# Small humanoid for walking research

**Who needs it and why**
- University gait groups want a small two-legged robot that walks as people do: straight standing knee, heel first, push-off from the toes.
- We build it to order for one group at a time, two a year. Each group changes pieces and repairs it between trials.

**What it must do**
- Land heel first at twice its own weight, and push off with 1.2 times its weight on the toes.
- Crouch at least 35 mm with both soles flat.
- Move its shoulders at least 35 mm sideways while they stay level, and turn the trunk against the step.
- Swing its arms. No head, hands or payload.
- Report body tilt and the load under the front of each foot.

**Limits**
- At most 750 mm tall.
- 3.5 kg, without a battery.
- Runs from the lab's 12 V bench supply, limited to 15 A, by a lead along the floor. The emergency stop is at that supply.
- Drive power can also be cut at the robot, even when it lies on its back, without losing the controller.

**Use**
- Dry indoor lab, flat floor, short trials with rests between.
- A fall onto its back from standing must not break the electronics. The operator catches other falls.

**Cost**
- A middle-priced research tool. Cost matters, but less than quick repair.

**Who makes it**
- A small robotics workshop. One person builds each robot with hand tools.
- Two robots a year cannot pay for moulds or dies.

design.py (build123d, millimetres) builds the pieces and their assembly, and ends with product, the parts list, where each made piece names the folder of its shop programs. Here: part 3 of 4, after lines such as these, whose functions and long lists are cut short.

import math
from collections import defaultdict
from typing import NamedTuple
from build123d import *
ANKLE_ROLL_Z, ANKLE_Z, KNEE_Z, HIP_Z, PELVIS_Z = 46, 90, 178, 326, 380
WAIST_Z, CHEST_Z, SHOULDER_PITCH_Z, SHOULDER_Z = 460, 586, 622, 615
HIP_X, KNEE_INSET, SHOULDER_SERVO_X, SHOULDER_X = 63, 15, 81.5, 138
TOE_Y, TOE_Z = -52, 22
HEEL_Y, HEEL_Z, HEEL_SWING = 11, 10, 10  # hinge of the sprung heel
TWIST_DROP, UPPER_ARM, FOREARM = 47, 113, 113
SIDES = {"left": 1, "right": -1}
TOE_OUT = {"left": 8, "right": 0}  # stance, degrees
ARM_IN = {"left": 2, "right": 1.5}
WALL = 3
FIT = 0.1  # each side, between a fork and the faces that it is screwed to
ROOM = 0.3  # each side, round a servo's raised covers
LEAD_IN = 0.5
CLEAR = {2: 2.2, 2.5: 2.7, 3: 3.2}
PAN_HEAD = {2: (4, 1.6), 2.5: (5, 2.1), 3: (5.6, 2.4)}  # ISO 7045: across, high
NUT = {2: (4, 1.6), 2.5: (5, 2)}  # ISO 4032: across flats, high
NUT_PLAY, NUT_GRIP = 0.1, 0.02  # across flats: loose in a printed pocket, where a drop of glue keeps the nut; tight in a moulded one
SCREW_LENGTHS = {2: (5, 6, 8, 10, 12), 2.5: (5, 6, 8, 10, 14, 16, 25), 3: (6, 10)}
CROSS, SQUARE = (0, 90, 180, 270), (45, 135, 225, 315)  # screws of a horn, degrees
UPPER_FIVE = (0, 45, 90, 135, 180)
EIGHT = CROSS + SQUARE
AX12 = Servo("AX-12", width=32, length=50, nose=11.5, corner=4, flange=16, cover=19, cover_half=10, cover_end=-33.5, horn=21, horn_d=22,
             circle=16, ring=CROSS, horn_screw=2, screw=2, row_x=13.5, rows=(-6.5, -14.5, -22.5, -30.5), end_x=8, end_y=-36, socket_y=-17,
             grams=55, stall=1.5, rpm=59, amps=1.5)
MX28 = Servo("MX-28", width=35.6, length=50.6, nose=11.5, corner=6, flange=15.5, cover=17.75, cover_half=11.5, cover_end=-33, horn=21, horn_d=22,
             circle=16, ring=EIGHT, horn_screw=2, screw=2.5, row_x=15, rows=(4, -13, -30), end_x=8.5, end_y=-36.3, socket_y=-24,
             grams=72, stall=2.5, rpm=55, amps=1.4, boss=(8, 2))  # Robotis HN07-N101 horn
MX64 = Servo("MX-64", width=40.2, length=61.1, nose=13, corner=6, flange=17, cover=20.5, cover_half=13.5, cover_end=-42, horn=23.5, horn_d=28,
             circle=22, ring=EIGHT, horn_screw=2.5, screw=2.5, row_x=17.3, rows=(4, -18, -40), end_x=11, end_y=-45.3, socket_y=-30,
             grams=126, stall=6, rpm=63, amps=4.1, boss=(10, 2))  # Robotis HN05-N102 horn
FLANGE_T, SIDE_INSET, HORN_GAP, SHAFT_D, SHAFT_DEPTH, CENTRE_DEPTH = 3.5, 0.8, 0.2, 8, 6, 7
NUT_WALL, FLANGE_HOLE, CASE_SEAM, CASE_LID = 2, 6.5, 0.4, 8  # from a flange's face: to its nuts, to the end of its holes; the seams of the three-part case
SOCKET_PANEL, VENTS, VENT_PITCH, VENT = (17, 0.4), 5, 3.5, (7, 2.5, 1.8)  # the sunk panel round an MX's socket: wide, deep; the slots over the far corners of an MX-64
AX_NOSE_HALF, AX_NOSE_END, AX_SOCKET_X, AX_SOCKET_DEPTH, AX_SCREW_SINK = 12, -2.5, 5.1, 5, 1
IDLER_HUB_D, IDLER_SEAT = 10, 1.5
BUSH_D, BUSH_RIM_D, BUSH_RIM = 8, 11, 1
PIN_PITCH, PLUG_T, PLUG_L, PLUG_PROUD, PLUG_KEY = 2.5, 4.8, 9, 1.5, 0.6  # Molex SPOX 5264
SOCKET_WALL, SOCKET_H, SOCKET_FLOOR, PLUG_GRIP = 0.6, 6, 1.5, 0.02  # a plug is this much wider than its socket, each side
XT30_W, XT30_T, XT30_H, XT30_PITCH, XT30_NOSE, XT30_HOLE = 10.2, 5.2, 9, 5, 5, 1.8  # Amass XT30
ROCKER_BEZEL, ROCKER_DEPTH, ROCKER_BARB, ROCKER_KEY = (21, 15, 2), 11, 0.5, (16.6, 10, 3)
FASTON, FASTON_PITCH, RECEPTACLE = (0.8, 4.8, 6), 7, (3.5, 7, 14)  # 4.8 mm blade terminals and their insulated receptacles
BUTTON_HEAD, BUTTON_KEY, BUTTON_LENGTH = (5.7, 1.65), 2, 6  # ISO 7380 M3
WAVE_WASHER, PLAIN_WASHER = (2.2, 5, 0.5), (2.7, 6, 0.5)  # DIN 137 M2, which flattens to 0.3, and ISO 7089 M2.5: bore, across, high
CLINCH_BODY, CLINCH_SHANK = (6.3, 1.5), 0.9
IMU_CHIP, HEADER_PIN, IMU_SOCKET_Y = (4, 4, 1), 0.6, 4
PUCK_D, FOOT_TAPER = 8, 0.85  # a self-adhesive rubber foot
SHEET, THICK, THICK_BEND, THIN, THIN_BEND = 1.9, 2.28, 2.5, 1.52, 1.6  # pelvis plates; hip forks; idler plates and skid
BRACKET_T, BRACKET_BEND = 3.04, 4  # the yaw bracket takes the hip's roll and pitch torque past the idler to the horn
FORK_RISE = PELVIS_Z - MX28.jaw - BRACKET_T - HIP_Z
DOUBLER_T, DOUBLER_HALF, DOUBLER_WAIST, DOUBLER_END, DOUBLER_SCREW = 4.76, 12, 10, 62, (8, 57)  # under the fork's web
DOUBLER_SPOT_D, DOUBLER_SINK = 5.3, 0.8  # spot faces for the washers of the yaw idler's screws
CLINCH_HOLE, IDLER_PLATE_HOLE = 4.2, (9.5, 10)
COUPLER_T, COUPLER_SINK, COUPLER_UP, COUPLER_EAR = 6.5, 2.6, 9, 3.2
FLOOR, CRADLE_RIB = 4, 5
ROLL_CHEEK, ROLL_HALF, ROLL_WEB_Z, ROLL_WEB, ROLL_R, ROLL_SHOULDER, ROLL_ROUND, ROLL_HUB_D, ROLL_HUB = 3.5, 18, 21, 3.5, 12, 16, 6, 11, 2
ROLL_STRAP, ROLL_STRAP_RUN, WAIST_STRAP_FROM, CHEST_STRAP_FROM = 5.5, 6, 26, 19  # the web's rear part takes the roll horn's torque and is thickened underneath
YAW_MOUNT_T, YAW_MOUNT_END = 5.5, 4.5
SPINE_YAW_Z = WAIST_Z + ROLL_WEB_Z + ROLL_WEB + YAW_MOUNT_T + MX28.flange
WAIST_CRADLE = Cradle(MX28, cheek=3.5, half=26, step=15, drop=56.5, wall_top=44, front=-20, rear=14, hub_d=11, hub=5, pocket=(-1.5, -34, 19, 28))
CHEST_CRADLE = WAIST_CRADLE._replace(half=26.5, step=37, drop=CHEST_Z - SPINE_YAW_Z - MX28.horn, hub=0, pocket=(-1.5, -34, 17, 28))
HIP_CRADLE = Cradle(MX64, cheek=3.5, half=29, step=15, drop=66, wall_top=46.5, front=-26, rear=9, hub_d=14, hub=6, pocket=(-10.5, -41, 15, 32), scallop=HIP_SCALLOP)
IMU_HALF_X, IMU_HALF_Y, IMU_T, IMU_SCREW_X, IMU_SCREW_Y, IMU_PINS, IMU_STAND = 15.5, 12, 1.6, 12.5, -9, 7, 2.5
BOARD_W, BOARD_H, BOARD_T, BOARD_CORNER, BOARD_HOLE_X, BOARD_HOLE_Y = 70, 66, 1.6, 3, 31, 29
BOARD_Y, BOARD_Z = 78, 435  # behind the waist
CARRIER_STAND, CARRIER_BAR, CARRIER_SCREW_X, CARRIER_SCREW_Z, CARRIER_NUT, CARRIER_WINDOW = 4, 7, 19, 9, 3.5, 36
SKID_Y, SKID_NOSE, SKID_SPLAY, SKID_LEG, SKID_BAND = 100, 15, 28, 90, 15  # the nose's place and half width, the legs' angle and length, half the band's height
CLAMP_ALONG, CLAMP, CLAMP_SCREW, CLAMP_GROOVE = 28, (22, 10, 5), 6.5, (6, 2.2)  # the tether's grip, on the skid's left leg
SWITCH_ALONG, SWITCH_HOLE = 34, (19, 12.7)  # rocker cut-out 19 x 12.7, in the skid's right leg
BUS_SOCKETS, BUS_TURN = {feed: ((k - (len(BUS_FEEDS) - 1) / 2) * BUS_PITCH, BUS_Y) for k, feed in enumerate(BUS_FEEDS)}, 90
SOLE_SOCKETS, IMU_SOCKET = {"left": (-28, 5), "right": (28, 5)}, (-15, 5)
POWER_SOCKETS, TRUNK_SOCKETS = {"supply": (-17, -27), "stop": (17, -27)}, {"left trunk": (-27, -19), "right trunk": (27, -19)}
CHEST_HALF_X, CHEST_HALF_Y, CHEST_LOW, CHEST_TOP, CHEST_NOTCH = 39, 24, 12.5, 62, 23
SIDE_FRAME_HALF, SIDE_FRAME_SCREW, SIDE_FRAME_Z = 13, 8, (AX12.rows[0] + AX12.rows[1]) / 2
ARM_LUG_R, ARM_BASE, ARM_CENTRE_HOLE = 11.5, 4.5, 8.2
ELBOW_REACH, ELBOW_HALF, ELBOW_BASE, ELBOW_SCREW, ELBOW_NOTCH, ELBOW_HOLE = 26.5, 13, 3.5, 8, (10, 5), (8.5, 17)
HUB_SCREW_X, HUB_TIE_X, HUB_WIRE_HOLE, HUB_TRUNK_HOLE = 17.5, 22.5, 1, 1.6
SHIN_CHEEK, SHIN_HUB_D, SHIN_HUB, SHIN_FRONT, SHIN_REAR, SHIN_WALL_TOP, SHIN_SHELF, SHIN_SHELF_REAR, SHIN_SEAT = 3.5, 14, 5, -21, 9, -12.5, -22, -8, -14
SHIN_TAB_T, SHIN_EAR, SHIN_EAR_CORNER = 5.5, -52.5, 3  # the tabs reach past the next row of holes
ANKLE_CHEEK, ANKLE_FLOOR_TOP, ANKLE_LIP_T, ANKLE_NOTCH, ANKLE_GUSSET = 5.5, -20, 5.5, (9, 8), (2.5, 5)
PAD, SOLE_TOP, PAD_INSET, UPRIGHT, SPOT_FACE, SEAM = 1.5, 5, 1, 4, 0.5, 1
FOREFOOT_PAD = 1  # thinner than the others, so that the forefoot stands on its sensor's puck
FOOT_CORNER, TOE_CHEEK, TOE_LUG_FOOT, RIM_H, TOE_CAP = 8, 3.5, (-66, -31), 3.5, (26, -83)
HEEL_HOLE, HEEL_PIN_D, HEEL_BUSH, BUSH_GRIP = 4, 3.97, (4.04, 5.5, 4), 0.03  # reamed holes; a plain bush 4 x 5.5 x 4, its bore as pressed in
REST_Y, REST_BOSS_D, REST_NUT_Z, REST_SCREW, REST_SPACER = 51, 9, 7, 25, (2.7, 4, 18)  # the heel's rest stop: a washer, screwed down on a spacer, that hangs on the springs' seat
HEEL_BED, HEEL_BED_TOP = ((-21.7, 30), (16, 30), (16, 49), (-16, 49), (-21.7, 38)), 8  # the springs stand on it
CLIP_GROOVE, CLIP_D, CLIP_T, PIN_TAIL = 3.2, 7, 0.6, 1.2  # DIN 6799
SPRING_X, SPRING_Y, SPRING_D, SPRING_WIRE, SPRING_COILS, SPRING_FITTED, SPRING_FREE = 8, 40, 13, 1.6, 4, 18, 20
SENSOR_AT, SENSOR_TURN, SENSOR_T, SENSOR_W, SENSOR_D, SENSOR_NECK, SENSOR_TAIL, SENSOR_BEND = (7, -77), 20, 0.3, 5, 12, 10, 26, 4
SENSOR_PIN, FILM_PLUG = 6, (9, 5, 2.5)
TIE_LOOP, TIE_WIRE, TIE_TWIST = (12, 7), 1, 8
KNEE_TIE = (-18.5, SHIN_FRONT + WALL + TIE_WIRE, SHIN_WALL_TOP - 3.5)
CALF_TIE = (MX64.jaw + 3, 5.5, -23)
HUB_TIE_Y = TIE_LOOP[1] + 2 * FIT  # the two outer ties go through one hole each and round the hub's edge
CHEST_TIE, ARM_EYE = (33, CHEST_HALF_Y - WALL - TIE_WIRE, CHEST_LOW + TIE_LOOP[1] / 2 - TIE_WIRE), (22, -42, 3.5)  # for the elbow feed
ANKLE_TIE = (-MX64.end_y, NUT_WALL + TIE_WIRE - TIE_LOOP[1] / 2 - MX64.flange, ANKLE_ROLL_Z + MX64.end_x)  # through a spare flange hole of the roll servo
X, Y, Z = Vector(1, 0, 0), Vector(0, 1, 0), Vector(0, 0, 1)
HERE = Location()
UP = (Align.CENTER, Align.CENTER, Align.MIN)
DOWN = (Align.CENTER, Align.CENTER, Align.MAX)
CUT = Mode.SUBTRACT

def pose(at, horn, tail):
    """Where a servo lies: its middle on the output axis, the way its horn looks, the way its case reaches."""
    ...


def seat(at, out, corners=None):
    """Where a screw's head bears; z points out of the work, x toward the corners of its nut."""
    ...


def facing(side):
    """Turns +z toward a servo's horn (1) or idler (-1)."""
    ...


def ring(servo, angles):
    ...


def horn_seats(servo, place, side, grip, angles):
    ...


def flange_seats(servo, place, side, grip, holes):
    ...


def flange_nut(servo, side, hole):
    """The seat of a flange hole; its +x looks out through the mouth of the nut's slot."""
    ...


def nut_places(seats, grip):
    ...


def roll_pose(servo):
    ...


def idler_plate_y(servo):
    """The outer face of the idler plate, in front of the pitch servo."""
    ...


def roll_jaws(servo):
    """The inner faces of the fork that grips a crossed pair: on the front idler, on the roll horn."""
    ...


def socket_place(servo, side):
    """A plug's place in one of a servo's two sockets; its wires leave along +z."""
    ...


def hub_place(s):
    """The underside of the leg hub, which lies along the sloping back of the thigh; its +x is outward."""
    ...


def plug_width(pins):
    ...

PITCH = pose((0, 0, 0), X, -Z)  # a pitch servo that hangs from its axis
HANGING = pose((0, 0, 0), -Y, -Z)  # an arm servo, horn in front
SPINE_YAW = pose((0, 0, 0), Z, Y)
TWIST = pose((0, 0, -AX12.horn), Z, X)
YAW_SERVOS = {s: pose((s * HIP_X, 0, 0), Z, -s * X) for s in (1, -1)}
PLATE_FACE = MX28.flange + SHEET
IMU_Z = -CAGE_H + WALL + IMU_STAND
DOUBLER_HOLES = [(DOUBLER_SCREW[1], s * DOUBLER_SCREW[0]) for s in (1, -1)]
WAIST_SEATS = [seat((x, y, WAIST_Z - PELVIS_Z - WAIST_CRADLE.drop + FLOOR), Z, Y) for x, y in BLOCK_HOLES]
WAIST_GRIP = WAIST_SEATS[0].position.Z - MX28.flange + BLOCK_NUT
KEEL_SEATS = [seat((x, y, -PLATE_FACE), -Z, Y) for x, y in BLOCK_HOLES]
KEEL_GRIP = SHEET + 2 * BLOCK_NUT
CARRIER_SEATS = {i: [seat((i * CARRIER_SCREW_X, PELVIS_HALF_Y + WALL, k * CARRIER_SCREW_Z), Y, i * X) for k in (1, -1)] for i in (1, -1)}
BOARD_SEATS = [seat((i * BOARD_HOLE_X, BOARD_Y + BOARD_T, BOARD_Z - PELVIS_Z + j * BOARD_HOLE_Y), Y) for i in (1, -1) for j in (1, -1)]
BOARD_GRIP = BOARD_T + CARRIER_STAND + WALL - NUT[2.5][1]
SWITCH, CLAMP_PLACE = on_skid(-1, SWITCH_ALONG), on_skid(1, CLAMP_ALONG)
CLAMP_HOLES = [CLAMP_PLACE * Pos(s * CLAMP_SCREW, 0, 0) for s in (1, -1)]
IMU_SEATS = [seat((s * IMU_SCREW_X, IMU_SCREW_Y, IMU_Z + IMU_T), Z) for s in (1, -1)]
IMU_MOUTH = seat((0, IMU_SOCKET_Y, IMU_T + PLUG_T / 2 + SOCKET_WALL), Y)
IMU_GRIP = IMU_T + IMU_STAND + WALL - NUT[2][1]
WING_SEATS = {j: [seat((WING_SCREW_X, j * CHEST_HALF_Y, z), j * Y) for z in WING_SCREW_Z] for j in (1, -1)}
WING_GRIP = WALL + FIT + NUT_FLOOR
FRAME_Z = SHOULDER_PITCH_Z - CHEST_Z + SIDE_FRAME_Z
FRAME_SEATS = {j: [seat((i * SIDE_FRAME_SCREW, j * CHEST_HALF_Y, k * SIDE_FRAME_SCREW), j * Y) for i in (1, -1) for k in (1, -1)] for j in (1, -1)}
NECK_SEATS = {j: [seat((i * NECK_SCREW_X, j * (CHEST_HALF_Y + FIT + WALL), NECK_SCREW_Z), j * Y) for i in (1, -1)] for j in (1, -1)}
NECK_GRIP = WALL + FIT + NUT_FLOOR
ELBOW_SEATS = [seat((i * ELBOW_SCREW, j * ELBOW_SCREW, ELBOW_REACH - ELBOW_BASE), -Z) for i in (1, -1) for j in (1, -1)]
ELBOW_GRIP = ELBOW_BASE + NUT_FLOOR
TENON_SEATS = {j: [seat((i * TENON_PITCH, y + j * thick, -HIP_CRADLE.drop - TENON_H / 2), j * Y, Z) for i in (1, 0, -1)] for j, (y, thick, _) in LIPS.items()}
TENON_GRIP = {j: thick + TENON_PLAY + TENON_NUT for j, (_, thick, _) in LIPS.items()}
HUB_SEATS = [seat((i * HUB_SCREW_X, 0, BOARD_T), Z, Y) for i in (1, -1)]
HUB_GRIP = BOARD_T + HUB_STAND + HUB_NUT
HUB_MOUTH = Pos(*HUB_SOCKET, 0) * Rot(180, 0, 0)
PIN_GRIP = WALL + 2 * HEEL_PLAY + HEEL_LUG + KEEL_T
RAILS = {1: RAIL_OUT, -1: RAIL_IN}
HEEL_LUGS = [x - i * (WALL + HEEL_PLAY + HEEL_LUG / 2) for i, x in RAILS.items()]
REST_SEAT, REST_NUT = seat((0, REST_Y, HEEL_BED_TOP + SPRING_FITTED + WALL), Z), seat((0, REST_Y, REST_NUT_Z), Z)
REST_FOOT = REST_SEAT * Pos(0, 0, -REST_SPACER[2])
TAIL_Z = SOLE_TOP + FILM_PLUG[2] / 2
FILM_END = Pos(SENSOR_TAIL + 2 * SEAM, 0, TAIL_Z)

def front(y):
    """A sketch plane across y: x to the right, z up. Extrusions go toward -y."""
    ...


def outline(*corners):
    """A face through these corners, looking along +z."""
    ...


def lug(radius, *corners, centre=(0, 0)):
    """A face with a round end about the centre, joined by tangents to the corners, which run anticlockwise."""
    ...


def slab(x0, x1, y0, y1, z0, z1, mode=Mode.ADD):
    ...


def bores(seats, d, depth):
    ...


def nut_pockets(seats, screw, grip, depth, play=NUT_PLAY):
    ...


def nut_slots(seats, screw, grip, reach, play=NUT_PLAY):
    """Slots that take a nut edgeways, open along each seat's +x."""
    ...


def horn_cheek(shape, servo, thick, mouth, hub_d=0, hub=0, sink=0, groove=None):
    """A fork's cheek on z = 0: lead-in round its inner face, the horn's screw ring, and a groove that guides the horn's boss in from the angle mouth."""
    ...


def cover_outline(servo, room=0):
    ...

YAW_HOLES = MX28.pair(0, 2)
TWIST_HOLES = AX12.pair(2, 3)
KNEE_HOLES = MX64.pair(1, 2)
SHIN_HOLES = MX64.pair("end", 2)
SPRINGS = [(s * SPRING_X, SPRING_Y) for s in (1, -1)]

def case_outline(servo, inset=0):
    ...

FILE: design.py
def servo_case(servo):
    """The three-part case with its motor, spur gears, encoder and driver inside, raised covers and two bus sockets. Behind each flange hole a tight slot takes a nut."""
    inner, seam = servo.flange - FLANGE_T, servo.flange - CASE_LID
    with BuildPart() as case:
        extrude(case_outline(servo, SIDE_INSET + CASE_SEAM), inner, both=True)
        extrude(case_outline(servo, SIDE_INSET), seam - CASE_SEAM, both=True)
        extrude([Pos(0, 0, z) * case_outline(servo, SIDE_INSET) for z in (seam, -inner)], inner - seam)
        extrude([Pos(0, 0, z) * case_outline(servo) for z in (inner, -servo.flange)], FLANGE_T)
        extrude(cover_outline(servo), servo.cover, both=True)
        seats = [flange_nut(servo, s, hole) for s in (1, -1) for hole in servo.holes]
        bores(seats, CLEAR[servo.screw], FLANGE_HOLE)
        nut_slots(seats, servo.screw, NUT_WALL, 2 * NUT[servo.screw][0], -NUT_GRIP)
        if servo is AX12:
            with Locations((0, 0, -servo.cover)):
                Cylinder(IDLER_HUB_D / 2, servo.horn - servo.cover, align=DOWN)
            bores([Pos(0, 0, servo.cover)], servo.horn_d + 2 * HORN_GAP, servo.cover - servo.flange - 1 + HORN_GAP)
        bores([Pos(0, 0, servo.cover)], SHAFT_D + FIT, SHAFT_DEPTH + FLANGE_T)
        bores([Pos(0, 0, -back_face(servo)) * facing(-1)], 3, CENTRE_DEPTH)
        for s in (1, -1):
            add(socket_place(servo, s) * plug_body(3, PLUG_GRIP), mode=CUT)
            if servo is not AX12:  # the wires' way out, toward the idler
                slab(s * (servo.width / 2 - PLUG_T / 2), s * servo.width, servo.socket_y - 1.5 * PIN_PITCH, servo.socket_y + 1.5 * PIN_PITCH, -inner, 0, CUT)
                slab(s * (servo.width / 2 - SIDE_INSET - SOCKET_PANEL[1]), s * servo.width, servo.socket_y - SOCKET_PANEL[0] / 2, servo.socket_y + SOCKET_PANEL[0] / 2, -seam, seam - 2 * SEAM, CUT)
            if servo is MX64:
                with Locations(*[(s * (servo.width / 2 - servo.corner), SIDE_INSET - servo.tail, (k - (VENTS - 1) / 2) * VENT_PITCH) for k in range(VENTS)]):
                    Box(*VENT, mode=CUT)
    return case.part


def back_face(servo):
    return servo.horn if servo is AX12 else servo.cover


def horn_thickness(servo):
    return servo.horn - (servo.flange + 1 if servo is AX12 else servo.cover + HORN_GAP)

def servo_horn(servo):
    """The horn on its splined output shaft."""
    with BuildPart() as horn:
        with Locations((0, 0, servo.horn)):
            Cylinder(servo.horn_d / 2, horn_thickness(servo), align=DOWN)
            chamfer(horn.faces().sort_by(Axis.Z)[-1].edges(), ROOM)
            Cylinder(SHAFT_D / 2, servo.horn - servo.cover + SHAFT_DEPTH + FLANGE_T - HORN_GAP, align=DOWN)
            if servo.boss:
                Cylinder(servo.boss[0] / 2, servo.boss[1], align=UP)
                chamfer(horn.faces().sort_by(Axis.Z)[-1].edges(), ROOM)
        if servo.boss:  # the centre screw lies sunk in the boss
            across, high = PAN_HEAD[servo.horn_screw]
            bores([Pos(0, 0, servo.horn + servo.boss[1])], across + 2 * LEAD_IN, high + FIT)
            add(Pos(0, 0, servo.horn + servo.boss[1] - high - FIT) * pan_screw(servo.horn_screw, high))
        bores(horn_seats(servo, HERE, 1, 0, servo.ring), servo.horn_screw, horn_thickness(servo))
        if servo is AX12:
            bores([Pos(0, 0, servo.horn)], 3, AX_SCREW_SINK + CENTRE_DEPTH)
    return horn.part


def make_ax12_case():
    return servo_case(AX12)


def make_ax12_horn():
    return servo_horn(AX12)


def make_mx28_case():
    return servo_case(MX28)


def make_mx28_horn():
    return servo_horn(MX28)


def make_mx64_case():
    return servo_case(MX64)


def make_mx64_horn():
    return servo_horn(MX64)


def idler_hub():
    """The inner ring and cap of an idler's ball bearing."""
    with BuildPart() as hub:
        Cylinder(IDLER_HUB_D / 2, IDLER_SEAT, align=UP)
        Cylinder(CLEAR[3] / 2, IDLER_SEAT, align=UP, mode=CUT)
    return hub.part


def idler_disc(servo):
    """An idler's disc with the bearing's outer ring."""
    top = servo.horn - servo.cover
    with BuildPart() as disc:
        with Locations((0, 0, top)):
            Cylinder(servo.horn_d / 2, top - HORN_GAP, align=DOWN)
        chamfer(disc.faces().sort_by(Axis.Z)[-1].edges(), ROOM)
        bores([Pos(0, 0, top)], IDLER_HUB_D + FIT / 2, top)
        bores([Pos(x, y, top) for x, y in ring(servo, EIGHT)], servo.horn_screw, top)
    return disc.part


def make_small_idler_hub():
    return idler_hub()


def make_small_idler_disc():
    return idler_disc(MX28)


def make_large_idler_hub():
    return idler_hub()


def make_large_idler_disc():
    return idler_disc(MX64)


def make_arm_bush():
    """Goes through a fork's rear cheek onto an AX-12's back."""
    with BuildPart() as bush:
        Cylinder(BUSH_D / 2, WALL + 2 * FIT, align=UP)
        with Locations((0, 0, WALL + 2 * FIT)):
            Cylinder(BUSH_RIM_D / 2, BUSH_RIM, align=UP)
        Cylinder(CLEAR[3] / 2, 2 * WALL, align=UP, mode=CUT)
    return bush.part


def make_side_frame():
    """Robotis FP04-F3 side frame, on the rear side of a hanging AX-12 whose axis is x; its ribs are left out."""
    half, face = AX12.grip + WALL, CHEST_HALF_Y - WALL - FIT
    with BuildPart() as frame:
        slab(-half, half, AX12.horn_d / 2 + ROOM, face, -SIDE_FRAME_HALF, SIDE_FRAME_HALF)
        chamfer(frame.edges().filter_by(Axis.Z).group_by(Axis.Y)[-1], 2 * LEAD_IN)
        slab(-AX12.grip, AX12.grip, 0, AX12.width / 2 + ROOM, -SIDE_FRAME_HALF, SIDE_FRAME_HALF, CUT)
        bores(FRAME_SEATS[1], CLEAR[2], 3 * WALL)
        nut_pockets(FRAME_SEATS[1], 2, WING_GRIP, WALL, -NUT_GRIP)
        for s in (1, -1):
            bores([seat((s * half, AX12.row_x, y - SIDE_FRAME_Z), s * X) for y in AX12.rows[:2]], CLEAR[2], WALL)
            slab(s * half, s * AX12.grip, face - WALL, face, -WALL, WALL, CUT)
    return frame.part


def make_elbow_fork():
    """Robotis FP04-F2 hinge frame; the origin is on the elbow axis. Its ribs and spare holes are left out."""
    outer, under = AX12.jaw + WALL, ELBOW_REACH - ELBOW_BASE
    with BuildPart() as fork:
        add(front(-AX12.jaw) * horn_cheek(lug(ARM_LUG_R, (ELBOW_HALF, ELBOW_HOLE[1]), (ELBOW_HALF, ELBOW_REACH), (-ELBOW_HALF, ELBOW_REACH), (-ELBOW_HALF, ELBOW_HOLE[1])), AX12, WALL, None))
        with BuildSketch(Plane.YZ):
            add(outline((0, ELBOW_REACH), (0, under), (WALL / 2 - AX12.jaw, under), (-AX12.jaw, under - WALL / 2), (-outer, under - WALL / 2), (-outer, ELBOW_REACH)))
        extrude(amount=ELBOW_HALF, both=True)
        chamfer(fork.edges().filter_by(Axis.X).group_by(Axis.Z)[-1].sort_by(Axis.Y)[0], ELBOW_BASE)
        slab(-ELBOW_NOTCH[0] / 2, ELBOW_NOTCH[0] / 2, -outer, -AX12.cover, ELBOW_REACH - WALL / 2 - ELBOW_NOTCH[1], ELBOW_REACH - WALL / 2, CUT)
        bores([seat((s * ELBOW_HOLE[0], -outer, ELBOW_HOLE[1]), -Y) for s in (1, -1)], 2, WALL)
        mirror(about=Plane.XZ)
        bores(ELBOW_SEATS, CLEAR[2], ELBOW_BASE)
    return fork.part


def plug_body(pins, under=0):
    """A Molex SPOX housing with its key rib; the wires leave at the top."""
    with BuildPart() as plug:
        Box(plug_width(pins) - 2 * under, PLUG_T, PLUG_L, align=UP)
        slab(-PLUG_KEY, PLUG_KEY, -PLUG_T / 2 - PLUG_KEY, 0, 0, PLUG_L)
    return plug.part


def plug(pins):
    with BuildPart() as housing:
        add(plug_body(pins))
        with Locations(*[((k - (pins - 1) / 2) * PIN_PITCH, PLUG_T / 2, PLUG_L - PIN_PITCH) for k in range(pins)]):
            Box(1, PLUG_KEY, PIN_PITCH / 2, mode=CUT)  # windows of the contacts' locking lances
    return housing.part


def socket(pins):
    """Molex SPOX 5267 header."""
    with BuildPart() as header:
        slab(-plug_width(pins) / 2 - SOCKET_WALL, plug_width(pins) / 2 + SOCKET_WALL, -PLUG_T / 2 - PLUG_KEY - SOCKET_WALL, PLUG_T / 2 + SOCKET_WALL, 0, SOCKET_H)
        add(Pos(0, 0, SOCKET_FLOOR) * plug_body(pins, PLUG_GRIP), mode=CUT)
    return header.part


def xt30_shape(inset):
    w, t = XT30_W / 2 - inset, XT30_T / 2 - inset
    return outline((-w, -t), (w - 1, -t), (w, 1 - t), (w, t - 1), (w - 1, t), (-w, t))


def make_power_socket():
    with BuildPart() as housing:
        extrude(xt30_shape(0), XT30_H)
        extrude(Pos(0, 0, XT30_H - XT30_NOSE) * xt30_shape(SOCKET_WALL + PLUG_GRIP), XT30_NOSE, mode=CUT)
    return housing.part


def make_power_plug():
    with BuildPart() as housing:
        extrude(xt30_shape(0), XT30_H)
        extrude(xt30_shape(SOCKET_WALL), -XT30_NOSE)
    return housing.part


def make_trunk_socket():
    """The live side of an XT30 pair, with its shrouded contacts."""
    with BuildPart() as housing:
        extrude(xt30_shape(0), XT30_H - XT30_NOSE)
        extrude(xt30_shape(SOCKET_WALL), XT30_H)
    return housing.part


def make_trunk_plug():
    with BuildPart() as housing:
        extrude(Pos(0, 0, -XT30_NOSE) * xt30_shape(0), XT30_H + XT30_NOSE)
        extrude(xt30_shape(SOCKET_WALL + PLUG_GRIP), -XT30_NOSE, mode=CUT)
    return housing.part


def make_blade_receptacle():
    """Fully insulated and crimped to its wire; its mouth is at z = 0."""
    with BuildPart() as sleeve:
        Box(*RECEPTACLE, align=DOWN)
        fillet(sleeve.edges().filter_by(Axis.Z), RECEPTACLE[0] / 4)
        Box(FASTON[0] - 2 * PLUG_GRIP, FASTON[1], FASTON[2], align=DOWN, mode=CUT)
    return sleeve.part


def rubber_foot(d, high):
    with BuildPart() as foot:
        Cone(FOOT_TAPER * d / 2, d / 2, high, align=DOWN)
    return foot.part


def make_stop_switch():
    """A snap-in rocker; its bezel lies on z = 0."""
    half, face = SWITCH_HOLE[0] / 2 - FIT, ROCKER_BEZEL[2]
    with BuildPart() as switch:
        Box(*ROCKER_BEZEL, align=UP)
        Box(2 * half, SWITCH_HOLE[1] - 2 * FIT, ROCKER_DEPTH, align=DOWN)
        with BuildSketch(Plane.XZ):
            add(outline((-ROCKER_KEY[0] / 2, face), (ROCKER_KEY[0] / 2, face), (ROCKER_KEY[0] / 2, face + ROCKER_KEY[2]), (-ROCKER_KEY[0] / 2, face + ROCKER_KEY[2] / 3)))
            for s in (1, -1):
                add(outline((s * half, -THIN), (s * (half + FIT + ROCKER_BARB), -THIN), (s * half, -THIN - WALL)))
        extrude(amount=ROCKER_KEY[1] / 2, both=True)
        for s in (1, -1):  # room for the barbed arms to spring in
            slab(s * (half - 1), s * (half - 2), -SWITCH_HOLE[1], SWITCH_HOLE[1], 0, 1 - ROCKER_DEPTH, CUT)
        with Locations((0, 0, -ROCKER_DEPTH)):
            with GridLocations(FASTON_PITCH, 1, 2, 1):
                Box(*FASTON, align=DOWN)
    return switch.part


def make_inertial_sensor():
    """A breakout board with its chip, a row of spare pins along the front edge, and at the rear a keyed socket."""
    with BuildPart() as board:
        Box(2 * IMU_HALF_X, 2 * IMU_HALF_Y, IMU_T, align=UP)
        with Locations((0, 0, IMU_T)):
            Box(*IMU_CHIP, align=UP)
        with Locations((0, PIN_PITCH - IMU_HALF_Y, IMU_T)):
            Box(IMU_PINS * PIN_PITCH, PIN_PITCH, PIN_PITCH, align=UP)
            with GridLocations(PIN_PITCH, 1, IMU_PINS, 1):
                Box(HEADER_PIN, HEADER_PIN, 2 * PIN_PITCH, align=UP)
        add(IMU_MOUTH * socket(4))
        bores([Pos(0, 0, -IMU_Z) * s for s in IMU_SEATS], CLEAR[2], IMU_T)
    return board.part


def sensor_head(margin=0):
    with BuildSketch() as head:
        with Locations((-SENSOR_NECK, 0)):
            Circle(SENSOR_D / 2 + margin)
            Rectangle(SENSOR_NECK, SENSOR_W + 2 * margin, align=(Align.MIN, Align.CENTER))
    return head.sketch


def film_pins(under=0):
    with BuildPart() as pins:
        with Locations((SENSOR_TAIL, 0, TAIL_Z)):
            with GridLocations(1, PIN_PITCH, 1, 2):
                Box(SENSOR_PIN, HEADER_PIN - 2 * under, SENSOR_T, align=(Align.MIN, Align.CENTER, Align.CENTER))
    return pins.part


def make_force_sensor():
    """A film sensor: its head lies between forefoot and puck, its tail comes up through a slot in two easy bends and ends in two pins."""
    low = PAD + SENSOR_T / 2
    run = math.sqrt(SENSOR_BEND**2 - (SENSOR_BEND - (TAIL_Z - low) / 2) ** 2)
    with BuildPart() as film:
        with BuildSketch(Plane.XZ):
            with BuildLine():
                Line((-SENSOR_NECK, low), (-run, low))
                RadiusArc((-run, low), (0, (low + TAIL_Z) / 2), -SENSOR_BEND)
                RadiusArc((0, (low + TAIL_Z) / 2), (run, TAIL_Z), SENSOR_BEND)
                Line((run, TAIL_Z), (SENSOR_TAIL, TAIL_Z))
            trace(line_width=SENSOR_T)
        extrude(amount=SENSOR_W / 2, both=True)
        with Locations((-SENSOR_NECK, 0, PAD)):
            Cylinder(SENSOR_D / 2, SENSOR_T, align=UP)
        add(film_pins())
    return film.part


def make_film_plug():
    """Pushed on the film's pins and glued to the forefoot, which then takes the lead's pull."""
    with BuildPart() as housing:
        with Locations(FILM_END):
            Box(*FILM_PLUG, align=(Align.MIN, Align.CENTER, Align.CENTER))
        add(film_pins(PLUG_GRIP), mode=CUT)
    return housing.part


def make_cable_tie():
    """A loop of coated wire that reaches along +x from the origin, its ends twisted together; the twist is a plain stub."""
    length, width = TIE_LOOP
    with BuildPart() as tie:
        with BuildSketch():
            with Locations((length / 2, 0)):
                RectangleRounded(length + TIE_WIRE, width + TIE_WIRE, 2 * TIE_WIRE)
                RectangleRounded(length - TIE_WIRE, width - TIE_WIRE, TIE_WIRE, mode=CUT)
        extrude(amount=TIE_WIRE / 2, both=True)
        chamfer(tie.faces().filter_by(Axis.Z).edges(), TIE_WIRE / 4)
        with Locations(Plane((length / 2, -width / 2, 0), z_dir=(1, -4, 2))):
            Cylinder(0.8 * TIE_WIRE, TIE_TWIST, align=UP)
    return tie.part


def pan_screw(d, length):
    across, high = PAN_HEAD[d]
    with BuildPart() as screw:
        Cylinder(across / 2, high, align=UP)
        fillet(screw.faces().sort_by(Axis.Z)[-1].edges(), high / 2)
        Cylinder(d / 2, length, align=DOWN)
        with Locations((0, 0, high), Pos(0, 0, high) * Rot(0, 0, 90)):
            Box(across / 2, across / 8, high / 2, align=DOWN, mode=CUT)
    return screw.part


def make_button_screw():
    across, high = BUTTON_HEAD
    with BuildPart() as screw:
        Cylinder(across / 2, high, align=UP)
        fillet(screw.faces().sort_by(Axis.Z)[-1].edges(), high - ROOM)
        Cylinder(3 / 2, BUTTON_LENGTH, align=DOWN)
        with BuildSketch(Plane.XY.offset(high)):
            RegularPolygon(BUTTON_KEY / 2, 6, major_radius=False)
        extrude(amount=-BUTTON_KEY / 2, mode=CUT)
    return screw.part


def nut(d):
    flats, high = NUT[d]
    with BuildPart() as body:
        with BuildSketch():
            RegularPolygon(flats / 2, 6, major_radius=False)
            Circle(d / 2, mode=CUT)
        extrude(amount=high)
    return body.part


def washer(bore, across, high):
    with BuildPart() as body:
        Cylinder(across / 2, high, align=UP)
        Hole(bore / 2)
    return body.part


def make_heel_bush():
    bore, across, length = HEEL_BUSH
    with BuildPart() as bush:
        Cylinder((across + BUSH_GRIP) / 2, length)
        chamfer(bush.edges().filter_by(GeomType.CIRCLE), ROOM)
        Hole(bore / 2)
    return bush.part


def make_clinch_nut():
    with BuildPart() as body:
        Cylinder(CLINCH_BODY[0] / 2, CLINCH_BODY[1], align=UP)
        Cylinder(CLINCH_HOLE / 2, CLINCH_SHANK, align=DOWN)
        Hole(3 / 2)
    return body.part


def make_heel_clip():
    with BuildPart() as clip:
        with BuildSketch():
            Circle(CLIP_D / 2)
            Circle(CLIP_GROOVE / 2, mode=CUT)
            Polygon((0, 0), (CLIP_D, -CLIP_D * 0.6), (CLIP_D, CLIP_D * 0.6), align=None, mode=CUT)
            Rectangle(CLIP_D, CLIP_GROOVE - ROOM, align=(Align.MIN, Align.CENTER), mode=CUT)
        extrude(amount=CLIP_T)
    return clip.part


# ================================================================ putting it together
PLACES, BODIES = defaultdict(list), defaultdict(list, pelvis=[])
JOINS, JOINTS, DRIVES, STOPS, COILS, TOOLS, TIES = [], [], [], [], [], [], []
PLUGS = {}
BOARD = Plane((0, BOARD_Y, BOARD_Z), x_dir=-X, z_dir=Y).location
PELVIS = Pos(0, 0, PELVIS_Z)
CHEST = Pos(0, 0, CHEST_Z)
LEG = {side: Pos(s * HIP_X, 0, 0) * Rot(0, 0, s * TOE_OUT[side]) for side, s in SIDES.items()}
LOWER_LEG = {side: LEG[side] * Pos(-s * KNEE_INSET, 0, 0) for side, s in SIDES.items()}
ARM = {side: Pos(s * SHOULDER_X, 0, SHOULDER_Z) * Rot(0, s * ARM_IN[side], 0) for side, s in SIDES.items()}
HALF_TURN = {1: HERE, -1: Rot(0, 0, 180)}


def way(place, local=Z):
    return (place * Pos(local)).position - place.position


def numbers(vector):
    return [round(v, 4) + 0 for v in vector]


def put(piece, place, body):
    """Places one more copy of a piece on a body, and gives its name."""
    PLACES[piece].append(place)
    BODIES[body].append(f"{piece}-{len(PLACES[piece])}")
    return BODIES[body][-1]


def come(copies, direction=None, travel=70):
    step = {"put": [copies] if isinstance(copies, str) else list(copies)}
    return step | {"from": numbers(direction), "travel": travel} if direction else step


def group(name, steps, direction=None, travel=70):
    return [{"group": name, "steps": steps}, come("@" + name, direction, travel)]


def screws(d, length, seats, body):
    """Every screw has a nylon locking patch, drawn plain."""
    return come([put(f"Screw M{d:g}x{length}", s, body) for s in seats], way(seats[0]), length + 2)


def nuts(d, seats, grip, body, host, local=Z, travel=4, out=None, join="glue"):
    """Nuts go into their host's pockets and stay there until their screws come."""
    places = nut_places(seats, grip)
    step = come([put(f"Nut M{d:g}", p, body) for p in places], way(places[0], local), travel)
    JOINS.extend([copy, host, join] for copy in step["put"])
    return {"put": step["put"], "path": [numbers(way(places[0], local) * travel), numbers(out)]} if out else step


def within(frame, seats):
    return [frame * s for s in seats]


def tie(place, body, eye):
    """A twist tie through a hole of this copy, round the lead that passes."""
    TIES.append(put("Cable tie", place, body))
    JOINS.append([TIES[-1], eye, "linked"])


class Axle:
    """A servo in its place, with the joint that it drives; the horn is turned against the case by the stance.

    Rated torque is a fifth of stall. Standing on one leg, pushing off and bowing with raised arms ask up to two thirds of stall:
    they last seconds, and each servo's own temperature limit guards it. The range counts from the stance and is set in the servo;
    the controller keeps one limb off another.
    """

    def __init__(self, joint, servo, place, case_body, horn_body, parent, axis, limits, turn=0):
        self.joint, self.servo, self.place, self.turned = joint, servo, place, place * Rot(0, 0, turn)
        self.case_body, self.horn_body = case_body, horn_body
        self.case, self.horn = put(f"{servo.name} case", place, case_body), put(f"{servo.name} horn", self.turned, horn_body)
        self.bench, self.slots = [come([self.case, self.horn])], {}
        child = horn_body if parent == case_body else case_body
        JOINTS.append({"name": joint, "type": "hinge", "on": parent, "moves": child, "at": numbers(place.position), "axis": numbers(axis), "range": list(limits)})
        DRIVES.append({"joint": joint, "by": [self.case, self.horn], "rated": round(servo.stall / 5, 2), "peak": servo.stall, "speed": 6 * servo.rpm})

    def enter(self, direction=None, travel=70):
        """The servo with all that is fitted to it on the bench."""
        return group(f"{self.joint} servo", self.bench, direction, travel)

    def idler(self, flush=False):
        """Where a leg closes round the whole ring, the centre screw has a button head, which stays under the disc's face."""
        size, back = "Small" if self.servo is MX28 else "Large", Pos(0, 0, -self.servo.cover) * facing(-1)
        parts = put(f"{size} idler hub", self.place * back, self.case_body), put(f"{size} idler disc", self.turned * back, self.horn_body)
        centre = put("Button screw" if flush else "Screw M3x6", self.place * back * Pos(0, 0, IDLER_SEAT), self.case_body)
        return [come(parts, -way(self.place), 10), come(centre, -way(self.place), 8)]

    def bush(self):
        back = self.place * Pos(0, 0, -AX12.horn) * facing(-1)
        return [come(put("Arm bush", back, self.case_body), way(back), 10), screws(3, 10, [back * Pos(0, 0, WALL + 2 * FIT + BUSH_RIM)], self.case_body)]

    def centre_screw(self):
        return screws(3, 6, [self.turned * Pos(0, 0, AX12.horn)], self.horn_body)

    def ring(self, side, grip, length, angles=SQUARE):
        return screws(self.servo.horn_screw, length, horn_seats(self.servo, self.turned, side, grip, angles), self.horn_body)

    def beside(self, mouth):
        """The horn's side carries all the torque: a screw in every hole but the one over the cheek's groove."""
        return [a for a in EIGHT if way(self.turned * Rot(0, 0, a), X).dot(mouth) < 0.9]

    def driven(self, grip, length, mouth=Z):
        return self.ring(1, grip, length, self.beside(mouth))

    def washered(self, side, grip, length, angles):
        """A ring of screws on washers, which keep their tips off the servo's cover when tight."""
        piece, sizes = ("Wave washer", WAVE_WASHER) if self.servo.horn_screw == 2 else ("Plain washer", PLAIN_WASHER)
        seats = horn_seats(self.servo, self.turned, side, grip, angles)
        return [come([put(piece, p, self.horn_body) for p in seats], way(seats[0]), 3), self.ring(side, grip + sizes[2], length, angles)]

    def forked(self, grip, length):
        return [self.driven(grip, length), self.ring(-1, grip, length)]

    def flange(self, side, grip, holes):
        """Screws through a cheek and a flange, into nuts that were pushed into the case's slots on the bench."""
        d = self.servo.screw
        for hole in holes:
            step = nuts(d, [self.place * flange_nut(self.servo, side, hole)], NUT_WALL, self.case_body, self.case, X, 8, join="press")
            if (mouth := tuple(step["from"])) in self.slots:
                self.slots[mouth]["put"] += step["put"]
            else:
                self.slots[mouth] = step
                self.bench.insert(1, step)
        length = min(n for n in SCREW_LENGTHS[d] if n >= grip + NUT_WALL + NUT[d][1])
        return screws(d, length, flange_seats(self.servo, self.place, side, grip, holes), self.case_body)

    def holes_toward(self, direction, *rows):
        return [(x, y) for x, y in self.servo.pair(*rows) if way(self.place, X * x).dot(direction) > 0]

    def plug(self, name, direction):
        """Plugs the lead into the socket that lies that way."""
        place = self.place * socket_place(self.servo, 1 if way(self.place, X).dot(direction) > 0 else -1)
        copy = put("Bus plug", place, self.case_body)
        JOINS.append([copy, self.case, "press"])  # contacts and a friction ramp hold a plug, drawn as a tight housing
        PLUGS[f"{self.joint} {name}"] = (self.case_body, place, self.servo is not AX12)
        return come(copy, way(place, Z if self.servo is AX12 else Y), 6)

    def prepared(self, direction=None, travel=70, plugs=(), flush=False):
        """The servo with its idler and its hidden plugs, fitted on the bench."""
        self.bench += [*self.idler(flush), *(self.plug(*p) for p in plugs)]
        return self.enter(direction, travel)


def crossed_pair(name, pitch, roll, frame, plate, coupler_piece, both_plugs=True):
    """Pitch servo, coupler, roll servo and front idler, built on the bench."""
    servo, body, back = pitch.servo, pitch.case_body, way(frame, Y)
    idler = frame * Plane((0, idler_plate_y(servo), 0), x_dir=X, z_dir=-Y).location
    sheet = put(plate, frame * Plane((0, 0, 0), x_dir=X, z_dir=Y).location, body)
    clinch = put("Clinch nut", idler * Pos(0, 0, -THIN) * facing(-1), body)
    JOINS.append([clinch, sheet, "press"])
    hub, disc = put("Small idler hub", idler, body), put("Small idler disc", idler, roll.horn_body)
    centre = put("Button screw" if servo is MX64 else "Screw M3x6", idler * Pos(0, 0, IDLER_SEAT), body)
    steps = [*roll.enter(), come(put(coupler_piece, frame, body), -back, 20), roll.flange(-1, COUPLER_T - COUPLER_SINK, servo.pair(1, "end")),
             *pitch.prepared(-back, 40, [("rear", back)]),
             *(pitch.flange(s, FIT + WALL, pitch.holes_toward(back, 0, 2)) for s in (1, -1)),
             *group(f"{name} idler", [come(sheet), come(clinch, back, 15), come([hub, disc], -back, 10), come(centre, -back, 10)], -back, 20),
             *(pitch.flange(s, FIT + THIN, pitch.holes_toward(-back, 0, 1)) for s in (1, -1)),
             pitch.plug("front", -back), roll.plug("link", -way(pitch.place))]
    return [*steps, roll.plug("free", way(pitch.place))] if both_plugs else steps


def front_idler_screws(servo, frame, grip, length, body):
    y = roll_jaws(servo)[0] + FIT - grip
    return screws(2, length, [frame * seat((x, y, z), -Y) for x, z in ring(MX28, UPPER_FIVE)], body)


def plug_in(name, kind, place, host, body="pelvis"):
    lead_end = put(f"{kind} plug", place, body)
    JOINS.append([lead_end, host, "press"])
    PLUGS[name] = (body, place, False)
    return lead_end


def connect(name, kind, place, depth, board, body="pelvis"):
    """A socket soldered to a board, and the plug in it."""
    header = put(f"{kind} socket", place, body)
    JOINS.append([header, board, "solder"])
    return header, plug_in(name, kind, place * Pos(0, 0, depth), header, body)


def build_back():
    """The board carrier, and round it the skid with its pad and the stop switch."""
    carrier, skid, switch = put("Board carrier", PELVIS, "pelvis"), put("Skid", PELVIS, "pelvis"), put("Stop switch", PELVIS * SWITCH, "pelvis")
    foam = put("Skid pad", PELVIS * seat((0, SKID_Y, 0), Y), "pelvis")
    clinches = [put("Clinch nut", PELVIS * hole * Pos(0, 0, -THIN) * facing(-1), "pelvis") for hole in CLAMP_HOLES]
    receptacles = [put("Blade receptacle", PELVIS * SWITCH * Pos(s * FASTON_PITCH / 2, 0, -ROCKER_DEPTH), "pelvis") for s in (1, -1)]
    JOINS.extend([[switch, skid, "snap"], [foam, skid, "glue"], *([c, skid, "press"] for c in clinches), *([c, switch, "press"] for c in receptacles)])
    return [*group("carrier", [come(carrier), nuts(2.5, within(PELVIS, BOARD_SEATS), BOARD_GRIP, "pelvis", carrier)], Y, 20),
            screws(2.5, 10, within(PELVIS, CARRIER_SEATS[1] + CARRIER_SEATS[-1]), "pelvis"),
            *group("skid", [come(skid), come(clinches, -way(CLAMP_PLACE), 5), come(switch, way(SWITCH), 25), come(receptacles, -way(SWITCH), 10), come(foam, Y, 5)], Y, 70)]


def build_pelvis():
    block = put("Pelvis block", PELVIS, "pelvis")
    steps = [come(block), nuts(2.5, within(PELVIS, WAIST_SEATS), WAIST_GRIP, "pelvis", block, travel=7, out=-35 * Y),
             nuts(2.5, within(PELVIS, KEEL_SEATS), KEEL_GRIP, "pelvis", block, travel=7, out=-35 * Y),
             *(nuts(2.5, within(PELVIS, seats), WALL + CARRIER_NUT, "pelvis", block, X, 10) for seats in CARRIER_SEATS.values()),
             come(put("Pelvis plate", PELVIS * Pos(0, 0, -PLATE_FACE), "pelvis"), -Z, 10), screws(2.5, 8, within(PELVIS, KEEL_SEATS), "pelvis")]
    yaws = {side: Axle(f"{side} hip yaw", MX28, PELVIS * YAW_SERVOS[s], "pelvis", f"{side} hip", "pelvis", s * Z, (-30 - TOE_OUT[side], 30 - TOE_OUT[side]), s * TOE_OUT[side]) for side, s in SIDES.items()}
    for yaw in yaws.values():
        steps += [*yaw.prepared(Z, 50, [("front", -Y), ("rear", Y)], flush=True), yaw.flange(-1, SHEET, MX28.pair(0) + yaw.holes_toward(-Y, 2))]
    steps += [come(put("Pelvis plate", PELVIS * Pos(0, 0, MX28.flange), "pelvis"), Z, 15), *(yaw.flange(1, SHEET, MX28.pair(0) + yaw.holes_toward(-Y, 1, 2)) for yaw in yaws.values())]
    cage = PELVIS * Pos(0, 0, -PLATE_FACE)
    basket, sensor = put("Sensor cage", cage, "pelvis"), put("Inertial sensor", cage * Pos(0, 0, IMU_Z), "pelvis")
    lead_end = plug_in("inertial sensor", "Sensor", cage * Pos(0, 0, IMU_Z) * IMU_MOUTH * Pos(0, 0, SOCKET_FLOOR), sensor)
    steps += group("sensor cage", [come(basket), nuts(2, within(cage, IMU_SEATS), IMU_GRIP, "pelvis", basket), come(sensor, Z, 25),
                                   screws(2, 8, within(cage, IMU_SEATS), "pelvis"), come(lead_end, Y, 15)], -Z, 10)
    steps += [yaw.flange(-1, SHEET + WALL, MX28.pair("end")) for yaw in yaws.values()]
    steps += [*build_back(), *(yaw.flange(i, SHEET + FIT + THIN, yaw.holes_toward(Y, 1, 2)) for yaw in yaws.values() for i in (1, -1))]
    for side, yaw in yaws.items():
        leg, body = LEG[side], f"{side} hip"
        fork = leg * Plane((0, 0, HIP_Z), x_dir=Y, z_dir=-Z).location
        half = UPPER_FIVE if way(yaw.turned, Y).dot(way(leg, -Y)) > 0.5 else [a + (90 if way(yaw.turned, X).dot(way(leg, -Y)) < 0 else -90) for a in UPPER_FIVE]
        steps += [come(put("Yaw bracket", leg * Plane((0, 0, PELVIS_Z), x_dir=Z, z_dir=Y).location, body), way(leg, -Y), 40), *yaw.washered(1, FIT + BRACKET_T, 6, half),
                  *group(f"{side} hip fork", [come(put("Hip fork", fork, body)), come(put("Hip doubler", fork * Pos(0, 0, THICK - FORK_RISE), body), -Z, 10),
                                              screws(2.5, 6, [fork * seat((x, y, -FORK_RISE), -Z) for x, y in DOUBLER_HOLES], body)], -Z, 10),
                  *yaw.washered(-1, FIT + BRACKET_T + THICK + DOUBLER_T - DOUBLER_SINK, 12, EIGHT)]
    return steps


def build_foot(side, s):
    """Midfoot and sprung heel."""
    foot, hand, over = LOWER_LEG[side], side.capitalize(), Pos(0, 0, PAD * (s < 0)) * facing(s)
    midfoot, heel = put(f"{hand} midfoot", foot, f"{side} foot"), put(f"{hand} heel", foot, f"{side} heel")
    pads = put("Midfoot pad", foot * over, f"{side} foot"), put("Heel pad", foot * over, f"{side} heel")
    JOINS.extend([[pads[0], midfoot, "glue"], [pads[1], heel, "glue"]])
    coils = [put("Heel spring", foot * Pos(x, y, HEEL_BED_TOP), f"{side} foot") for x, y in SPRINGS]
    COILS.extend({"copy": c, "from": [f"{side} heel", numbers((foot * Pos(x, y, HEEL_BED_TOP)).position)], "to": [f"{side} foot", numbers((foot * Pos(x, y, HEEL_BED_TOP + SPRING_FITTED)).position)]} for c, (x, y) in zip(coils, SPRINGS))
    JOINTS.append({"name": f"{side} heel", "type": "hinge", "on": f"{side} foot", "moves": f"{side} heel", "at": numbers((foot * Pos(0, HEEL_Y, HEEL_Z)).position), "axis": numbers(way(foot, X)), "range": [0, HEEL_SWING]})
    bushes = [put("Heel bush", foot * seat((s * x, HEEL_Y, HEEL_Z), X), f"{side} heel") for x in HEEL_LUGS]
    JOINS.extend([bush, heel, "press"] for bush in bushes)
    spacer, rest = put("Rest spacer", foot * REST_FOOT, f"{side} heel"), put("Plain washer", foot * REST_SEAT, f"{side} heel")
    STOPS.extend({"joint": f"{side} heel", "at": at, "between": [stop, midfoot]} for at, stop in ((0, rest), (HEEL_SWING, heel)))
    steps = [come(midfoot), come(coils, -Z, 25),
             *group(f"{side} heel", [come(heel), *(come(bush, way(foot, s * i * X), 6) for bush, i in zip(bushes, RAILS)), nuts(2.5, [foot * REST_NUT], 0, f"{side} heel", heel, travel=8)], -Z, 20)]
    for i, x in RAILS.items():
        head = foot * seat((s * x, HEEL_Y, HEEL_Z), s * i * X, -Z)
        steps += [come(put("Heel pin", head, f"{side} foot"), way(head), 16), come(put("Heel clip", head * Pos(0, 0, -PIN_GRIP - CLIP_T - FIT / 2), f"{side} foot"), Z, 10)]
    return [*steps, come(spacer, Z, 22), come(rest, Z, 3), screws(2.5, REST_SCREW, [foot * REST_SEAT * Pos(0, 0, PLAIN_WASHER[2])], f"{side} heel"), come(pads, -Z, 5)]


def sensor_place(s):
    return Pos(s * SENSOR_AT[0], SENSOR_AT[1], 0) * Rot(0, 0, 90 - s * (90 - SENSOR_TURN))


def build_forefoot(side, s):
    foot, hand, body = LOWER_LEG[side], side.capitalize(), f"{side} forefoot"
    plate, guard = put(f"{hand} forefoot", foot, body), put(f"{hand} sensor guard", foot, body)
    film, lead_end = (put(piece, foot * sensor_place(s), body) for piece in ("Force sensor", "Film plug"))
    puck = put("Sensor puck", foot * sensor_place(s) * Pos(-SENSOR_NECK, 0, PAD), body)
    rubber = put("Forefoot pad", foot * Pos(0, 0, PAD - FOREFOOT_PAD * (s > 0)) * facing(s), body)
    JOINS.extend([*([c, plate, "glue"] for c in (film, guard, rubber, lead_end)), [puck, film, "glue"], [lead_end, film, "press"]])
    return group(body, [come(plate), come(film) | {"in_place": "threaded"}, come(lead_end, way(foot * sensor_place(s), X), 8), come(guard, Z, 10), come(rubber, -Z, 5), come(puck, -Z, 5)], -Z, 40)

def build_leg(side, s):
    leg, low, out, back = LEG[side], LOWER_LEG[side], way(LEG[side], s * X), way(LEG[side], Y)
    hip, block, thigh, shin, ankle, foot, forefoot = (f"{side} {b}" for b in ("hip", "hip block", "thigh", "shin", "ankle", "foot", "forefoot"))
    centre, across = leg * Pos(0, 0, HIP_Z), way(leg, X)
    roll = Axle(f"{side} hip roll", MX64, centre * roll_pose(MX64), block, hip, hip, -s * back, (-22, 22))
    pitch = Axle(f"{side} hip pitch", MX64, centre * pose((0, 0, 0), s * X, -Z), block, thigh, block, -across, (-35, 104))
    knee = Axle(f"{side} knee", MX64, low * pose((0, 0, KNEE_Z), -s * X, Z), thigh, shin, thigh, across, (0, 130))
    tilt = Axle(f"{side} ankle pitch", MX64, low * pose((0, 0, ANKLE_Z), -s * X, Z), shin, ankle, shin, across, (-45, 45))
    lean = Axle(f"{side} ankle roll", MX64, low * pose((0, 0, ANKLE_ROLL_Z), -Y, s * X), ankle, foot, ankle, s * back, (-20, 30))
    toe = Axle(f"{side} toe", MX28, low * pose((0, TOE_Y, TOE_Z), -s * X, Z), foot, forefoot, foot, -across, (0, 45))
    shank = put("Shin", low * Pos(0, 0, KNEE_Z), shin)
    bone, hub = put(f"{side.capitalize()} thigh", low * Pos(0, 0, KNEE_Z), thigh), low * Pos(0, 0, KNEE_Z) * hub_place(s)
    fuses = put("Leg hub", hub, thigh)
    header, lead_end = connect(f"{side} hub", "Bus", hub * HUB_MOUTH, SOCKET_FLOOR, fuses, thigh)
    for x, y in ((-HUB_TIE_X, 0), (HUB_TIE_X, HUB_TIE_Y), (HUB_TIE_X, -HUB_TIE_Y)):
        tie(hub * Plane((x, y, -TIE_WIRE), x_dir=Z, z_dir=s * X).location, thigh, fuses)  # their twists point down, clear of the roll servo
    tie(low * Pos(0, 0, KNEE_Z) * Plane((s * CALF_TIE[0], *CALF_TIE[1:]), x_dir=Y, z_dir=s * Z).location, shin, shank)
    tie(low * Plane((s * ANKLE_TIE[0], *ANKLE_TIE[1:]), x_dir=s * X, z_dir=Z).location, ankle, lean.case)
    if side == "right":
        tie(low * Pos(0, 0, KNEE_Z) * Plane(KNEE_TIE, x_dir=-Y, z_dir=-Z).location, shin, shank)
    lip, under = lean.holes_toward(Z, 0, 1), [a + 90 * s for a in UPPER_FIVE]
    tenon = {j: within(centre, TENON_SEATS[j]) for j in (1, -1)}
    steps = [*build_foot(side, s),
             *group(ankle, [*lean.prepared(plugs=[("upper", Z), ("lower", -Z)]), come(put("Ankle cradle", low * Pos(0, 0, ANKLE_Z) * HALF_TURN[s], ankle), Z, 15),
                            *(lean.flange(i, FIT + ANKLE_LIP_T, lip) for i in (1, -1))], Z, 50),
             lean.ring(1, FIT + UPRIGHT - SPOT_FACE, 6, under), lean.ring(-1, FIT + UPRIGHT - SPOT_FACE, 6),
             *toe.prepared(-back, 30, [("front", -back)]), *(toe.flange(i, FIT + WALL, toe.holes_toward(back, 0, 1, 2)) for i in (1, -1)),
             *build_forefoot(side, s), *toe.forked(FIT + TOE_CHEEK, 6),
             *group(shin, [*tilt.prepared(plugs=[("front", -back), ("rear", back)]), come(shank, Z, 15),
                           *(tilt.flange(i, FIT + SHIN_TAB_T, SHIN_HOLES) for i in (1, -1))], Z, 35),
             *tilt.forked(FIT + ANKLE_CHEEK, 8),
             *group(thigh, [come(bone), *(nuts(2, [hub * place], HUB_GRIP, thigh, bone, travel=14, out=out * i * 15) for i, place in zip((1, -1), HUB_SEATS)),
                            *group(f"{side} hub", [come(fuses), come(header, -way(hub), 10), come(lead_end, -way(hub), 10)], way(hub), 15),
                            screws(2, 8, within(hub, HUB_SEATS), thigh), *knee.prepared(-Z, 45),
                            *(knee.flange(i, FIT + WALL, KNEE_HOLES) for i in (1, -1)), knee.plug("front", -back), knee.plug("rear", back),
                            *(nuts(2, tenon[j], TENON_GRIP[j], thigh, bone, X, 8) for j in (1, -1)),
                            come(put("Hip cradle", centre, thigh), Z, 12), screws(2, 10, tenon[1], thigh), screws(2, 8, tenon[-1], thigh)], Z, 35),
             *knee.forked(FIT + SHIN_CHEEK, 6),
             *group(block, crossed_pair(block, pitch, roll, centre, "Hip idler plate", "Hip coupler"), Z, 70),
             *pitch.forked(FIT + HIP_CRADLE.cheek, 6)]
    return [*group(f"{side} leg", steps, -Z, 35), *roll.washered(1, FIT + THICK, 5, roll.beside(-Z)), front_idler_screws(MX64, centre, FIT + THICK, 5, hip)]


def build_yoke():
    """The chest box with both wings and shoulder servos."""
    box = put("Chest box", CHEST, "chest")
    steps = [come(box), *(nuts(2, within(CHEST, NECK_SEATS[j]), NECK_GRIP, "chest", box) for j in (1, -1))]
    for side, s in SIDES.items():
        wing = CHEST * HALF_TURN[s]
        tie(CHEST * Plane((s * CHEST_TIE[0], *CHEST_TIE[1:]), x_dir=Y, z_dir=-X).location, "chest", box)
        host = put("Wing", wing, "chest")
        steps += [*group(f"{side} wing", [come(host), *(nuts(2, within(wing, WING_SEATS[j]), WING_GRIP, "chest", host) for j in (1, -1))], s * X, 25),
                  *(screws(2, 8, within(wing, WING_SEATS[j]), "chest") for j in (1, -1))]
        pitch = Axle(f"{side} shoulder pitch", AX12, pose((s * SHOULDER_SERVO_X, 0, SHOULDER_PITCH_Z), s * X, -Z), "chest", f"{side} shoulder", "chest", -X, (-120, 120))
        middle = CHEST * Pos(s * SHOULDER_SERVO_X, 0, FRAME_Z)
        unit = [*pitch.enter(), pitch.plug("rear", Y), pitch.plug("front", -Y)]
        for j in (1, -1):
            host = put("Side frame", middle * HALF_TURN[j], "chest")
            unit += [*group(f"{side} side frame {'rear' if j > 0 else 'front'}", [come(host), nuts(2, within(middle * HALF_TURN[j], FRAME_SEATS[1]), WING_GRIP, "chest", host, join="press")], j * Y, 15),
                     *(pitch.flange(i, FIT + WALL, pitch.holes_toward(j * Y, 0, 1)) for i in (1, -1))]
        steps += [*group(f"{side} shoulder unit", unit, s * X, 45), *(screws(2, 8, within(middle, FRAME_SEATS[j]), "chest") for j in (1, -1)),
                  come(put("Shoulder fork", Pos(s * SHOULDER_X, 0, SHOULDER_Z) * HALF_TURN[s], f"{side} shoulder"), s * X, 10), pitch.ring(1, ARM_BASE, 8, CROSS), pitch.centre_screw()]
    return [*steps, come(put("Neck frame", CHEST, "chest"), Z, 15), *(screws(2, 8, within(CHEST, NECK_SEATS[j]), "chest") for j in (1, -1))]


def build_spine():
    waist = Pos(0, 0, WAIST_Z)
    bow = Axle("waist pitch", MX28, waist * PITCH, "waist block", "pelvis", "pelvis", X, (-20, 20))
    sway = Axle("waist roll", MX28, waist * roll_pose(MX28), "waist block", "abdomen", "waist block", Y, (-20, 20))
    yaw = Axle("spine yaw", MX28, Pos(0, 0, SPINE_YAW_Z) * SPINE_YAW, "abdomen", "upper spine", "abdomen", Z, (-45, 45))
    nod = Axle("chest pitch", MX28, CHEST * PITCH, "chest block", "upper spine", "upper spine", X, (-20, 20))
    shrug = Axle("chest roll", MX28, CHEST * roll_pose(MX28), "chest block", "chest", "chest block", Y, (-20, 20))
    grip = FIT + ROLL_CHEEK
    return [come(put("Waist cradle", waist, "pelvis"), Z, 10), screws(2.5, 16, within(PELVIS, WAIST_SEATS), "pelvis"),
            *group("waist block", crossed_pair("waist", bow, sway, waist, "Waist idler plate", "Spine coupler", both_plugs=False), Z, 60), *bow.forked(FIT + WAIST_CRADLE.cheek, 6),
            *group("abdomen", [*yaw.enter(), yaw.plug("right", -X), yaw.plug("left", X), come(put("Yaw mount", Pos(0, 0, SPINE_YAW_Z), "abdomen"), -Z, 10),
                               come(put("Waist fork", waist, "abdomen"), -Z, 10),
                               yaw.flange(-1, YAW_MOUNT_T + ROLL_WEB, YAW_HOLES[:2]), yaw.flange(-1, YAW_MOUNT_T + ROLL_STRAP, YAW_HOLES[2:])], Z, 30),
            sway.driven(grip, 6, -Z), front_idler_screws(MX28, waist, grip, 6, "abdomen"),
            come(put("Chest cradle", CHEST, "upper spine"), Z, 10), yaw.ring(1, FLOOR, 6, EIGHT),
            *group("chest block", crossed_pair("chest", nod, shrug, CHEST, "Chest idler plate", "Spine coupler"), Z, 60), *nod.forked(FIT + CHEST_CRADLE.cheek, 6),
            *group("yoke", build_yoke(), Z, 30), shrug.driven(grip, 6, -Z), front_idler_screws(MX28, CHEST, grip, 6, "chest")]


def build_arm(side, s):
    arm, shoulder, root, upper, fore = ARM[side], *(f"{side} {b}" for b in ("shoulder", "arm root", "upper arm", "forearm"))
    box, elbow, up, out = arm * Pos(0, 0, -TWIST_DROP) * HALF_TURN[s], arm * Pos(0, 0, -TWIST_DROP - UPPER_ARM), way(arm), way(arm, s * X)
    roll = Axle(f"{side} shoulder roll", AX12, arm * HANGING, root, shoulder, shoulder, -s * Y, (0, 100 + ARM_IN[side]), s * ARM_IN[side])
    twist = Axle(f"{side} arm twist", AX12, box * TWIST, upper, root, root, -s * up, (-90, 90))
    bend = Axle(f"{side} elbow", AX12, elbow * HANGING, fore, upper, upper, -s * Y, (0, 100))
    mount, upper_arm, forearm = put("Shoulder mount", arm, root), put("Upper arm", box, upper), put("Forearm", elbow, fore)
    tie(arm * Plane((0, *ARM_EYE[:2]), x_dir=Y, z_dir=s * Z).location, root, mount)
    TOOLS.append({"on": forearm, "at": numbers((elbow * Pos(0, 0, -FOREARM)).position), "payload_kg": 0})  # it has no hands
    clevis_screws = lambda axle: [axle.flange(1, FIT + WALL, AX12.pair(2)), axle.flange(-1, FIT + WALL, AX12.pair(2, 3))]
    fork_screws = lambda axle: [axle.ring(1, FIT + WALL, 6, CROSS), axle.centre_screw(), *axle.bush(), axle.plug("inner", -out)]
    steps = [come(upper_arm), nuts(2, within(elbow, ELBOW_SEATS), ELBOW_GRIP, upper, upper_arm, travel=5, out=-out * 30),
             *twist.enter(-out, 60), *(twist.flange(i, FIT + WALL, TWIST_HOLES) for i in (1, -1)), twist.plug("rear", Y), twist.plug("front", -Y),
             come(put("Elbow fork", elbow, upper), -up, 10), screws(2, 8, within(elbow, ELBOW_SEATS), upper),
             come(mount, up, 10), twist.ring(1, ARM_BASE, 8, CROSS), twist.centre_screw(),
             *roll.enter(up, 30), *clevis_screws(roll),
             *group(fore, [come(forearm), *bend.enter(up, 30), *clevis_screws(bend)], -up, 30), *fork_screws(bend)]
    return [*group(f"{side} arm", steps, -Z, 30), *fork_screws(roll)]


def build_board():
    """The bus board with its sockets and plugs, and the tether's clamp."""
    board = put("Bus board", BOARD, "pelvis")
    kinds = (("Bus", BUS_SOCKETS, BUS_TURN, SOCKET_FLOOR), ("Sole", {f"{k} sole": v for k, v in SOLE_SOCKETS.items()}, 0, SOCKET_FLOOR),
             ("Sensor", {"inertial": IMU_SOCKET}, 0, SOCKET_FLOOR), ("Power", POWER_SOCKETS, 0, XT30_H), ("Trunk", TRUNK_SOCKETS, 0, XT30_H))
    sockets, plugs = zip(*(connect(f"board {name}", kind, BOARD * Pos(x, y, BOARD_T) * Rot(0, 0, 180 + turn), depth, board) for kind, table, turn, depth in kinds for name, (x, y) in table.items()))
    return [*group("board", [come(board), come(sockets, Y, 10)], Y, 20), screws(2.5, 10, within(PELVIS, BOARD_SEATS), "pelvis"), come(plugs, Y, 12),
            come(put("Tether clamp", PELVIS * CLAMP_PLACE, "pelvis"), way(CLAMP_PLACE), 10), screws(3, 10, [PELVIS * hole * Pos(0, 0, CLAMP[2]) for hole in CLAMP_HOLES], "pelvis")]


ORDER = build_pelvis()
for side, s in SIDES.items():
    ORDER += build_leg(side, s)
ORDER += build_spine()
for side, s in SIDES.items():
    ORDER += build_arm(side, s)
ORDER += build_board()
